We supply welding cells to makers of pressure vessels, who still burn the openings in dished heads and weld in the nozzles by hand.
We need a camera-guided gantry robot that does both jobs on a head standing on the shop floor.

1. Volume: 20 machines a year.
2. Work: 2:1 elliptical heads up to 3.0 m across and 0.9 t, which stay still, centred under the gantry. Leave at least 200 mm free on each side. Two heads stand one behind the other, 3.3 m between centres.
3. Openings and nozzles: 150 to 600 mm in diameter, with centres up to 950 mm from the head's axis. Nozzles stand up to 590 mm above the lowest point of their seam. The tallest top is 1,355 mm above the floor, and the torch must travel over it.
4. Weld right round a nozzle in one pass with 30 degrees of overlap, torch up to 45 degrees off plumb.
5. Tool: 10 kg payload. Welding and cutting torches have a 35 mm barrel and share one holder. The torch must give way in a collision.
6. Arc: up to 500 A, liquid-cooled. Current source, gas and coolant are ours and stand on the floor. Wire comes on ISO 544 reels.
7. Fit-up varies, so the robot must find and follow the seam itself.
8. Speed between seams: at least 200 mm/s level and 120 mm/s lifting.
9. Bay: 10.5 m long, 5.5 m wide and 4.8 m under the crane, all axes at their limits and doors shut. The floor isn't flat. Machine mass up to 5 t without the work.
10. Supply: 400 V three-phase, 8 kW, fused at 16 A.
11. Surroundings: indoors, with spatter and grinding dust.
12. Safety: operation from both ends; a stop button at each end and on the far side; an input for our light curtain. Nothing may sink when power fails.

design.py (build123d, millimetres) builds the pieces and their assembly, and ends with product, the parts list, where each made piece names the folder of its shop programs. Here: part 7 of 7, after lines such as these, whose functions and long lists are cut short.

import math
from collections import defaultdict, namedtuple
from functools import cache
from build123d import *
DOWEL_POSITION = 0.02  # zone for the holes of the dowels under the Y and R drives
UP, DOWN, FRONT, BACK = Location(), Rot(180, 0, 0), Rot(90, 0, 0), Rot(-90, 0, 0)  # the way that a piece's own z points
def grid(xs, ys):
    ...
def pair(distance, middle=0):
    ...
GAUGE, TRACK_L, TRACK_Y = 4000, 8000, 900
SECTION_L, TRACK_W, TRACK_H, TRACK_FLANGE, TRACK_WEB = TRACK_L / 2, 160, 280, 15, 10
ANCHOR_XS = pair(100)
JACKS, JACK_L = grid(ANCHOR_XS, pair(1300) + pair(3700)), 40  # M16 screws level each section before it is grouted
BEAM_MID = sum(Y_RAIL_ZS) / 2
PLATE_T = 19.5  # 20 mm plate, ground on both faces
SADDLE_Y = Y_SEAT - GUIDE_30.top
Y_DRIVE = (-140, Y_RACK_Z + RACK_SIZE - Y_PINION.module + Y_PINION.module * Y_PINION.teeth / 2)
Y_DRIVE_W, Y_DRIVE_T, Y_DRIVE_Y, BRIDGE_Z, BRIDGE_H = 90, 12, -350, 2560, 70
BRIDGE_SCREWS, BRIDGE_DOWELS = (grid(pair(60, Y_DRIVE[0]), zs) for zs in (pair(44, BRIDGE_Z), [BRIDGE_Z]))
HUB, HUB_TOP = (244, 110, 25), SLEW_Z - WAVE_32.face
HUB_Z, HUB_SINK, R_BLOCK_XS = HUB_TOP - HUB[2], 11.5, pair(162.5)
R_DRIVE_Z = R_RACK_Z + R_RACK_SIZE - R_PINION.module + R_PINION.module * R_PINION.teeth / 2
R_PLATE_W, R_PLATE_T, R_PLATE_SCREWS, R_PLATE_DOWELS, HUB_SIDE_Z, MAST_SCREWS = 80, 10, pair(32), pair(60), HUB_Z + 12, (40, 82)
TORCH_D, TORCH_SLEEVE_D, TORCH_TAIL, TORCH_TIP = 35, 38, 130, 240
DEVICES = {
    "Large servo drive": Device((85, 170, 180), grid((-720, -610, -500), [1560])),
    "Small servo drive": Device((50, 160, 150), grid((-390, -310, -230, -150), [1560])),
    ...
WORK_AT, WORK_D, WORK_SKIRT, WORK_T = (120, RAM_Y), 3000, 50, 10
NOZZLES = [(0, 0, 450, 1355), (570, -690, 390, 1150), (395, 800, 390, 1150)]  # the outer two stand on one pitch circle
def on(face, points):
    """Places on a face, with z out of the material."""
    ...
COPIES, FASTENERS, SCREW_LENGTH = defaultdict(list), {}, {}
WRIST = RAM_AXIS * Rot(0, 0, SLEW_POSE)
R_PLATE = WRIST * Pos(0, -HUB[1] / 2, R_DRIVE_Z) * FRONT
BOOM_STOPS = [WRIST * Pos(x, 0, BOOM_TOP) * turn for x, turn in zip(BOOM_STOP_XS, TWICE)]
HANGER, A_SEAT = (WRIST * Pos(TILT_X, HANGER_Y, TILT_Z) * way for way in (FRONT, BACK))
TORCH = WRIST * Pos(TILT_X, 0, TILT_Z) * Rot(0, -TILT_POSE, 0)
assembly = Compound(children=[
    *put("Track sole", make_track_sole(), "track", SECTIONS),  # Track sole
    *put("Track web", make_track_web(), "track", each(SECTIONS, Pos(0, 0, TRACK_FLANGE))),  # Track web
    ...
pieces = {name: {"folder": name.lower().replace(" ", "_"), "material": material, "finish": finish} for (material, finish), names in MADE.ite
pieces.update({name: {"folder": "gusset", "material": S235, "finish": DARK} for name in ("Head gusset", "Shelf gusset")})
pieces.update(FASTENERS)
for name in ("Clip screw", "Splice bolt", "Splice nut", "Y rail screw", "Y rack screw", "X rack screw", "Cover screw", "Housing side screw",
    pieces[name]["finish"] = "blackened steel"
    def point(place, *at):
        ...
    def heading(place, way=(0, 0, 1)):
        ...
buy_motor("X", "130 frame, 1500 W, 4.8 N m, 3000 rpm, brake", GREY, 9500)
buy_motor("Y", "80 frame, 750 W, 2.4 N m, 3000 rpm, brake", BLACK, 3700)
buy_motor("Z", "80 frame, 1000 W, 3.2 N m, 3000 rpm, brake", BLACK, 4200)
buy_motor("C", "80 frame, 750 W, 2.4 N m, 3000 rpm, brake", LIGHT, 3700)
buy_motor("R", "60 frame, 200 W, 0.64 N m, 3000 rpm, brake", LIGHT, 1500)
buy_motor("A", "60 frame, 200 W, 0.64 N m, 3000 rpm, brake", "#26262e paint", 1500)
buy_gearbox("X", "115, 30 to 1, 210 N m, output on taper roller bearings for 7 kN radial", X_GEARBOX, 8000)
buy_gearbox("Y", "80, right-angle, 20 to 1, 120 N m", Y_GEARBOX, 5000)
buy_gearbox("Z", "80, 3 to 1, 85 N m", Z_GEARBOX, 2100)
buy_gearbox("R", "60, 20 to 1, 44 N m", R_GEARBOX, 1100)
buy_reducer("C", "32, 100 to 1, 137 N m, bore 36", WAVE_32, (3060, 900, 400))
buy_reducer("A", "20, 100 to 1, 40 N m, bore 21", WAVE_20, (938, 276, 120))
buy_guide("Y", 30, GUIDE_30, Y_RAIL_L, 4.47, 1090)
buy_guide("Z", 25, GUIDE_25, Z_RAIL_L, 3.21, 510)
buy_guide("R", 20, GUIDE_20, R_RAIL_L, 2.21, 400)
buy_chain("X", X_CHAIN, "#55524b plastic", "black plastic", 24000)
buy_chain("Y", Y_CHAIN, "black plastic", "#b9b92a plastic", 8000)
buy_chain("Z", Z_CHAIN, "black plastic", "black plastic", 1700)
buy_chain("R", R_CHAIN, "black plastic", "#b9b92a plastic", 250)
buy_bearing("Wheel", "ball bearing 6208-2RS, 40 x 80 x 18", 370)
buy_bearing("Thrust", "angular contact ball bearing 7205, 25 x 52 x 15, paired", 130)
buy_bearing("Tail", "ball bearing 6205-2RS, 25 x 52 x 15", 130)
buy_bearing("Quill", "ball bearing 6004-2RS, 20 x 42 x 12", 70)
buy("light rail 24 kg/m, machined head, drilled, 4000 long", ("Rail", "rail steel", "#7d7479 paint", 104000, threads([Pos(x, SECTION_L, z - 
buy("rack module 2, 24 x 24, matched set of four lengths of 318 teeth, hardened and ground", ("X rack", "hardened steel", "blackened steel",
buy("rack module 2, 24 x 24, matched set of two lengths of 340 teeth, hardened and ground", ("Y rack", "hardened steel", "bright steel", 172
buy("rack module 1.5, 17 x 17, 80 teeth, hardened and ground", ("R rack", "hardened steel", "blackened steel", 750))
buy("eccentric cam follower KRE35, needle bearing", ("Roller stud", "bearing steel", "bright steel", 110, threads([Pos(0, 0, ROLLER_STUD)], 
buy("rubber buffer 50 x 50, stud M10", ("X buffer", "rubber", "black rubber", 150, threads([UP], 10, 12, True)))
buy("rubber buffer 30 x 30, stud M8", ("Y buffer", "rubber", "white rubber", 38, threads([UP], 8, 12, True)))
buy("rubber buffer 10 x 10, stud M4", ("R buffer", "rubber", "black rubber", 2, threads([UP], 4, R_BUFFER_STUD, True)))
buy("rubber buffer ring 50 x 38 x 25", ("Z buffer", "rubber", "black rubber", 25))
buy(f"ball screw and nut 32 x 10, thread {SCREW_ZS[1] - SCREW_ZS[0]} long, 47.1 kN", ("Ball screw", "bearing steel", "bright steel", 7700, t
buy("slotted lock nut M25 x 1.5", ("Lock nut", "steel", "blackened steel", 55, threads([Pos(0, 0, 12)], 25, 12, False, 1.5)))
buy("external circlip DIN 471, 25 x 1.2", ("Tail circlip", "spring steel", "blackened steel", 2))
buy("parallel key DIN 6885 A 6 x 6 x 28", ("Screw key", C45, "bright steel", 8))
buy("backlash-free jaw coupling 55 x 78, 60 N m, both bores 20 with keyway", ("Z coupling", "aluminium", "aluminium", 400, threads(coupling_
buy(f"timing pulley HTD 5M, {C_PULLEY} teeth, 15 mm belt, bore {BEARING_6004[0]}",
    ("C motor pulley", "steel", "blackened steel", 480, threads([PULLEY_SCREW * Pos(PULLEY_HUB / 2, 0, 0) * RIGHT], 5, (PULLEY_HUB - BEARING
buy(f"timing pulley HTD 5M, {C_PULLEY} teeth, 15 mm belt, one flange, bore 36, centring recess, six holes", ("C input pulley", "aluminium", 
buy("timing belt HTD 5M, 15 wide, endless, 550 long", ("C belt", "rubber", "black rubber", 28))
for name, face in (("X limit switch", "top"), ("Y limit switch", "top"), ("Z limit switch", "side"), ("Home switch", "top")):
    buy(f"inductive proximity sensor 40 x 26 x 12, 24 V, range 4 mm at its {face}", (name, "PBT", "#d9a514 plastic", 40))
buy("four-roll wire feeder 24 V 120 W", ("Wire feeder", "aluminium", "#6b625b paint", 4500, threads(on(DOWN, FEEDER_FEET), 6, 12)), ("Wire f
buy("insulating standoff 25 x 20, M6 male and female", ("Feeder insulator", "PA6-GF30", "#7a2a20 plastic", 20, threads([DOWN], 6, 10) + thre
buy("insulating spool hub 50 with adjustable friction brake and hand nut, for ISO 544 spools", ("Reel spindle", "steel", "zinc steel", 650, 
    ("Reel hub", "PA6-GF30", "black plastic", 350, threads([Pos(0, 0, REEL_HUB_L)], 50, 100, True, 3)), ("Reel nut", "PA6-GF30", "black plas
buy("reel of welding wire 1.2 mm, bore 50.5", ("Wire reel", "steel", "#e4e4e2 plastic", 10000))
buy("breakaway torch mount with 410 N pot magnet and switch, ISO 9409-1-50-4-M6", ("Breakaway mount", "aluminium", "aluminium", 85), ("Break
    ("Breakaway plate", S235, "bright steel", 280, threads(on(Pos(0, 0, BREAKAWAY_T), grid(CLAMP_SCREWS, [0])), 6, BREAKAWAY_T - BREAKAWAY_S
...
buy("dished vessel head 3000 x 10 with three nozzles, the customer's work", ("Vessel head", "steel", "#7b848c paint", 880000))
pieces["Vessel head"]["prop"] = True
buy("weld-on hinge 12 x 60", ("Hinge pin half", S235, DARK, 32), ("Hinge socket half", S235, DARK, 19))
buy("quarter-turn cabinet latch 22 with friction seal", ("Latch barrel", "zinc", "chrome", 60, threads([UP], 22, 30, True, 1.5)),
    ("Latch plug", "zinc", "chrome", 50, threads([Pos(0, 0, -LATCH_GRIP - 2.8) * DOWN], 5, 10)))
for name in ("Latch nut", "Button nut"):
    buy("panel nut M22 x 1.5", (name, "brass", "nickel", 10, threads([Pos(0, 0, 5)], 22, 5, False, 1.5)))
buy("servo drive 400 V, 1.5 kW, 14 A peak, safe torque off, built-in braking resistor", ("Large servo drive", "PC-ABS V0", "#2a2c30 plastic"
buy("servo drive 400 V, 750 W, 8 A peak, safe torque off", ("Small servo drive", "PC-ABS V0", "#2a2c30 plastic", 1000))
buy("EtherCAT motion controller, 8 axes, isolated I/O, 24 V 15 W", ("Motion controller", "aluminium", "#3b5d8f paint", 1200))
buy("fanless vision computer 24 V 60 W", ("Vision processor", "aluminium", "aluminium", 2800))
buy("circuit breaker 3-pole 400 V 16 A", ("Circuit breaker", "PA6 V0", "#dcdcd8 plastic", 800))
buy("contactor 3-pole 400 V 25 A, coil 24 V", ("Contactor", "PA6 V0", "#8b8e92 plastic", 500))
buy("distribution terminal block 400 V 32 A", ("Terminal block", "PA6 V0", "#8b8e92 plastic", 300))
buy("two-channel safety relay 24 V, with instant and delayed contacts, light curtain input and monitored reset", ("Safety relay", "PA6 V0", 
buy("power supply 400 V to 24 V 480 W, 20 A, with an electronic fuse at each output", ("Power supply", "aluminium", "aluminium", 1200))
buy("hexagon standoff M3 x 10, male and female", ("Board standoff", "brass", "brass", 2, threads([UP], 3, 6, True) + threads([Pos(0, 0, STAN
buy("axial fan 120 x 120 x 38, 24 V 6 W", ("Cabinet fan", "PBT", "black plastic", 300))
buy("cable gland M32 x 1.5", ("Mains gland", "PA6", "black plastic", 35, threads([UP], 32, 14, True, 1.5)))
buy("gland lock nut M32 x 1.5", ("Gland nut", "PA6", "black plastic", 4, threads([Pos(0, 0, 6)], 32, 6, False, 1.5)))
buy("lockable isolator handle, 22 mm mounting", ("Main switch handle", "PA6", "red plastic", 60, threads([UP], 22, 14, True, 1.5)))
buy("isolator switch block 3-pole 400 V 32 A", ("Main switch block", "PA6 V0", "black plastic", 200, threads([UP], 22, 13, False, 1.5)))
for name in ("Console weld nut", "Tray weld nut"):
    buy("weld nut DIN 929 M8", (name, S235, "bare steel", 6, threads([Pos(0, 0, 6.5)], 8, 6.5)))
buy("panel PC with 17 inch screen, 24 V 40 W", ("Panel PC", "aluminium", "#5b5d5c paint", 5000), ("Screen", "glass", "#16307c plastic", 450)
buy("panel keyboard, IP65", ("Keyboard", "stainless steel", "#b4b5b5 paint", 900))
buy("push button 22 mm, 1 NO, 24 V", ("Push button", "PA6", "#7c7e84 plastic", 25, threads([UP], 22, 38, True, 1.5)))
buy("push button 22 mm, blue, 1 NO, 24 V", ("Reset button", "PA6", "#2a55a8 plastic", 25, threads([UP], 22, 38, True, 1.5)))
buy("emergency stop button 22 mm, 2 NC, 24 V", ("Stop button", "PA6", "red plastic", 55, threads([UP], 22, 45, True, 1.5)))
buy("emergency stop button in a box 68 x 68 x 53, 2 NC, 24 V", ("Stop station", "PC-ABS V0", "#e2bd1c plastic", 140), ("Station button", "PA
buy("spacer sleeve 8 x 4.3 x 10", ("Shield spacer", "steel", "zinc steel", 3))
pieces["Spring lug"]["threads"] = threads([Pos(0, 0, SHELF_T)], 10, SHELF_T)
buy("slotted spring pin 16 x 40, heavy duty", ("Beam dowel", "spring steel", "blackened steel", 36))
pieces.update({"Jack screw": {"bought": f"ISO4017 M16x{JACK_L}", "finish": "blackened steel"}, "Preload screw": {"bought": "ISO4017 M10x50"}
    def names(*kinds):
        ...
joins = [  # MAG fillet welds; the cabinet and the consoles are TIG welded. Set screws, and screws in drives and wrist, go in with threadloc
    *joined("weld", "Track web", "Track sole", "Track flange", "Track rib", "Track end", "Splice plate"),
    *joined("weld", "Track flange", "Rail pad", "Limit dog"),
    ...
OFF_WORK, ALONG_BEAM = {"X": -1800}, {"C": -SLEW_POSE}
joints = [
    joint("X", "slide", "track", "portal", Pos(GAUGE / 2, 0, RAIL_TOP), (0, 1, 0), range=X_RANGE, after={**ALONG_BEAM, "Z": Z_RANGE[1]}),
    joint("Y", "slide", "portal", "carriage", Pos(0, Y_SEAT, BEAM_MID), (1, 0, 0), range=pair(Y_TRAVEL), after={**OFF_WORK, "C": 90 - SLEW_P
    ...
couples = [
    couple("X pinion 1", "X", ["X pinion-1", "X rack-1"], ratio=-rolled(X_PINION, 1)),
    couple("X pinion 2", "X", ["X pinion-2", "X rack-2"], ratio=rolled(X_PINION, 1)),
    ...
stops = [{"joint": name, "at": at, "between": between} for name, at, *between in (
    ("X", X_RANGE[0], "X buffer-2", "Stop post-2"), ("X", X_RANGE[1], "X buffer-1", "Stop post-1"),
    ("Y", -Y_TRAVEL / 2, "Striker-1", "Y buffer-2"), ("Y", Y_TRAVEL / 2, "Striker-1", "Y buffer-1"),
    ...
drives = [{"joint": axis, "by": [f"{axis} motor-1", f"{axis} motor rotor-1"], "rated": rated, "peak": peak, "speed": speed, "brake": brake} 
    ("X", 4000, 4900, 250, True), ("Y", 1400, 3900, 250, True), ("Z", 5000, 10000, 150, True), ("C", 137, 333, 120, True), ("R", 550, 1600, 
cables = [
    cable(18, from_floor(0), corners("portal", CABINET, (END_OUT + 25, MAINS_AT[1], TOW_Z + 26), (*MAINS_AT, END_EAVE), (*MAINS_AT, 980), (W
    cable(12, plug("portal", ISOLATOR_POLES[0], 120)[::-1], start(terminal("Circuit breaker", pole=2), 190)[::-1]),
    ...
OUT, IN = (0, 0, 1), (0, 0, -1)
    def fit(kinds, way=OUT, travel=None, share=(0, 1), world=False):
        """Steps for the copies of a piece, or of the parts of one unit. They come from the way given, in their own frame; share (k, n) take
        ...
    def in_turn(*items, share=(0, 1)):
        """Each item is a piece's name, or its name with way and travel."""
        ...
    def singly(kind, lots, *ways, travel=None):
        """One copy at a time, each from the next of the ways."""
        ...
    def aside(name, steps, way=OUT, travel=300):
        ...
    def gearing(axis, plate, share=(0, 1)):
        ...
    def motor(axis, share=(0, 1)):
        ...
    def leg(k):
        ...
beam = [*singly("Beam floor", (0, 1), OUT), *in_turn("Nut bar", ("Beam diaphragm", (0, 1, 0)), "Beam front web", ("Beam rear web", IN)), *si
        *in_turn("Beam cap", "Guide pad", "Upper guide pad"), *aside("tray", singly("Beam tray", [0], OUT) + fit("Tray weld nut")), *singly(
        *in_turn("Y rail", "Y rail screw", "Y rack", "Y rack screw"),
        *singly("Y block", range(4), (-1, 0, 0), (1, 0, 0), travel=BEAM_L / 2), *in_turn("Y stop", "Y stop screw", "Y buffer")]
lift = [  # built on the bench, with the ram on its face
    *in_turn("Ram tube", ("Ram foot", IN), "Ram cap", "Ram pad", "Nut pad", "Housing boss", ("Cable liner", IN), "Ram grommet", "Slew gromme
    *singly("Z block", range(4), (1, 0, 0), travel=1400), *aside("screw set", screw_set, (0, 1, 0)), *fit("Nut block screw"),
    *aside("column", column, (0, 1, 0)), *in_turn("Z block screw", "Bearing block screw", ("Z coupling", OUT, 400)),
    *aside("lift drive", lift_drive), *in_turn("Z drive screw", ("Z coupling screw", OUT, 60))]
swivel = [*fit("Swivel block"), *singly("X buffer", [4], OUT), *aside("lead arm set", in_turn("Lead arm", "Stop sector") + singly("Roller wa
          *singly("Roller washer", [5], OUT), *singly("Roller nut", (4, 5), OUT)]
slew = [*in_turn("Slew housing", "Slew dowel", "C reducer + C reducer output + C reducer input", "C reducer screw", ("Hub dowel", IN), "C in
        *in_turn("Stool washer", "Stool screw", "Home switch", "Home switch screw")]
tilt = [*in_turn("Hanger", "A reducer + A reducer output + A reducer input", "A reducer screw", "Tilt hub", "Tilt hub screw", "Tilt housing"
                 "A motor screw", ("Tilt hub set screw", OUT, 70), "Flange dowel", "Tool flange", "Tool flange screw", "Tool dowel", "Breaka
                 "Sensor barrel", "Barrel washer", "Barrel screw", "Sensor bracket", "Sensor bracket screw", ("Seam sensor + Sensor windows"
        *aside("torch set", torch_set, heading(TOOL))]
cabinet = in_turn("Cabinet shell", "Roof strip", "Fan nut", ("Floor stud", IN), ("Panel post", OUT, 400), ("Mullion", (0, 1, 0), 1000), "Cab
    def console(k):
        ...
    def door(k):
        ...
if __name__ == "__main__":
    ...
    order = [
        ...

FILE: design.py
        *[{"put": [jack.name for jack in COPIES["Jack screw"] if round(jack.place.position.X) == rail + x], "path": [[0, 0, JACK_L], [2 * x, 0, 0]]} for rail in pair(GAUGE) for x in ANCHOR_XS],
        *in_turn("Splice dowel", "Splice bolt", "Splice nut"), *singly("Rail", (0, 2), OUT), *fit("Rail dowel"),
        *[{"put": [rail.name], "path": [heading(rail.place, (0, 30, 0)), [0, 0, 150]]} for rail in COPIES["Rail"][1::2]], *in_turn("Rail clip", "Clip screw"),
        *fit("X rack", (0, 1, 0)), *fit("X rack screw"), *singly("Floor tray", range(8), (0, 1, 0)),
        *leg(0), *leg(1), *singly("Rail scraper", range(4), OUT, IN, travel=SECTION_L), *in_turn("Scraper screw", ("Stop post", IN), "Stop post screw"),
        *aside("beam", beam), *in_turn(("Beam dowel", IN, 250), ("Beam bolt", OUT, 250)),
        *aside("saddle", in_turn("Saddle", "Back plate dowel", "Striker", "Striker screw", "Y limit switch", "Y switch screw"), (0, -1, 0)), *fit("Saddle screw"),
        *aside("bridge", in_turn("Y drive bridge", "Bridge dowel"), (0, 1, 0)),
        *aside("traverse drive", gearing("Y", "Y drive plate") + motor("Y"), (0, 1, 0), 30), *fit("Bridge screw"),
        *aside("lift", lift, (0, -1, 0), 400), *fit("Back plate screw"),
        *aside("chain bracket", in_turn("Outrigger foot", "Outrigger", ("Chain junction", (0, 1, 0))), (0, 1, 0)), *fit("Outrigger screw"),
        *in_turn("Housing side", ("Housing left side", IN), "Housing side screw", "Housing grommet", ("Chain arm", (-1, 0, 0), 250), "Chain arm screw"),
        *aside("cover", [*in_turn("Housing cover", "Cover nut"), *aside("swivel", swivel, (0, -1, 0)), *singly("Mast screw", range(2, 6), OUT)], (0, -1, 0)), *fit("Cover screw"),

        *aside("feeder", in_turn("Wire feeder + Wire feeder motor", ("Feeder insulator", IN), ("Feeder bracket", (0, 1, 0), 300), "Feeder screw"), (0, -1, 0)),
        *in_turn("Feeder bracket screw", "Reel spindle + Reel hub", "Spindle screw", ("Wire reel", OUT, 250), "Reel nut"),
        *aside("slew unit", slew, IN), *fit("Slew housing screw"),
        *aside("hub set", in_turn("Hub", ("R block", IN), "R block screw", "Home dog", "R plate dowel"), IN), *in_turn("Hub screw", "Shield spacer", ("Cable shield", IN), "Shield screw"),
        *aside("boom set", in_turn("Boom", "R rail", "R rail screw", "R rack", "R rack screw"), heading(WRIST, (1, 0, 0)), 600),
        *[step for k, stop in enumerate(BOOM_STOPS) for step in aside(f"reach stop {k + 1}", in_turn("Boom stop", "R buffer", share=(k, 2)), heading(stop, (0, 1, 0)), 150)],
        *in_turn("Boom stop screw", "Chain seat", "Chain seat screw"),
        *aside("reach drive", gearing("R", "R drive plate") + motor("R") + in_turn(("R pinion guard", (0, -1, 0)), "R guard screw"), heading(R_PLATE)),
        *in_turn("R plate screw", "Boom grommet", ("Chain mast", (0, 1, 0), 60)), *singly("Mast screw", (0, 1), OUT),
        *in_turn("Boom cap", "Boom cap bolt", "Boom cap nut", "Lead guide", ("Lead guide screw", OUT, 170), "Lead bush", "Gas valve + Gas valve coil", "Gas valve screw"),
        *aside("post", in_turn("Drop post", "Drop post dowel", "Hanger dowel"), heading(HANGER)), *fit("Drop post screw", OUT, 80),
        *aside("tilt head", tilt, heading(HANGER)), *fit("Hanger screw"),
        *in_turn(("R chain + R chain pins", (1, 0, 0)), "R chain screw", ("Y chain + Y chain pins", (1, 0, 0), 2000), "Y chain screw", "Z chain + Z chain pins", "Z chain screw",
                 ("X chain + X chain pins", (1, 0, 0), 4500), "X chain screw", "Bonding screw", "Cabinet stay"),
        *aside("cabinet", cabinet, (1, 0, 0), 500), *in_turn("Carrier bolt", "Carrier nut", "Stay screw"), *console(0), *console(1),
        *[{"put": step["put"], "path": [[60 * v for v in step["from"]], [500, 0, 0]]} for step in fit("Console bolt")],
        *in_turn("Console grommet", "Curtain grommet", "Mains gland", ("Gland nut", OUT, 40), ("Cabinet fan", OUT, 60), "Fan screw", ("Main switch block", IN), "Main switch handle"),
        *[step for k, name in enumerate(("Drive panel", "Control panel")) for step in aside(f"mounting plate {k + 1}", fit(name) + singly("Panel stud", [k], IN), (1, 0, 0), 400)],
        *in_turn("Panel screw", "Panel earth nut", *[(name, OUT, 400) for name in DEVICES], "Control gear screw",
                 ("Board standoff", OUT, 400), ("Interface board", OUT, 400), "Board screw"),
        *door(0), *door(1), *fit("Vessel head", (1, 0, 0), 100),
    ]

    bodies = defaultdict(list)
    for copy in (copy for copies in COPIES.values() for copy in copies):
        bodies[copy.body].append(copy.name)

    def close_dowels(face, points):
        """Dowel holes in a face, whose distance the drill jig's bushes hold closer than usual."""
        return {"features": [{"at": point(place, 0, 0, -1), "size": "H7", "position": DOWEL_POSITION} for place in on(face, points)]}

    tolerances = {
        "Saddle": close_dowels(Pos(0, -BEAM_MID, PLATE_T), BRIDGE_DOWELS),
        "Y drive bridge": close_dowels(Pos(-Y_DRIVE[0], -BRIDGE_Z, Y_DRIVE_Y - Y_DRIVE_T - SADDLE_Y), BRIDGE_DOWELS),
        "Y drive plate": close_dowels(Pos(-Y_DRIVE[0], -Y_DRIVE[1], Y_DRIVE_T), BRIDGE_DOWELS),
        "Hub": close_dowels(Pos(0, -HUB[1] / 2, HUB_SIDE_Z - HUB_Z) * FRONT, grid(R_PLATE_DOWELS, [0])),
        "R drive plate": close_dowels(Pos(0, HUB_SIDE_Z - R_DRIVE_Z, R_PLATE_T), grid(R_PLATE_DOWELS, [0])),
    }

    product = {
        "name": "Vision-guided gantry cutting and welding robot",
        "yearly": 20,
        "pieces": pieces, "bodies": bodies, "joins": joins, "joints": joints, "couples": couples, "stops": stops, "drives": drives, "cables": cables, "order": order, "tolerances": tolerances,
        "tools": [{"on": "Gas nozzle-1", "at": point(TORCH, 0, 0, -TORCH_TIP), "payload_kg": 10}],
        "stands": False, "mounted": names("Track sole", "Floor tray"),
        "spec": {"grams": 4200000, "volts": 400, "watts": 8000},
        "show": [
            {"move": {"Y": WORK_AT[0], "R": 130, "C": -130}, "seconds": 1.2},
            {"move": {"Z": -11, "R": 92}, "seconds": 0.4},
            {"move": {"C": 230}, "seconds": 3.2, "steady": True},
            {"move": {"C": -110, "Z": 80, "R": 130}, "seconds": 3.0},
            {"move": {**ALONG_BEAM, "Z": 200, "R": 160, "A": -15}, "seconds": 0.9},
            {"move": {"Z": 560}, "seconds": 2.5},
            {"move": {"X": NOZZLES[1][1], "Y": WORK_AT[0] + NOZZLES[1][0]}, "seconds": 2.9},
        ],
    }
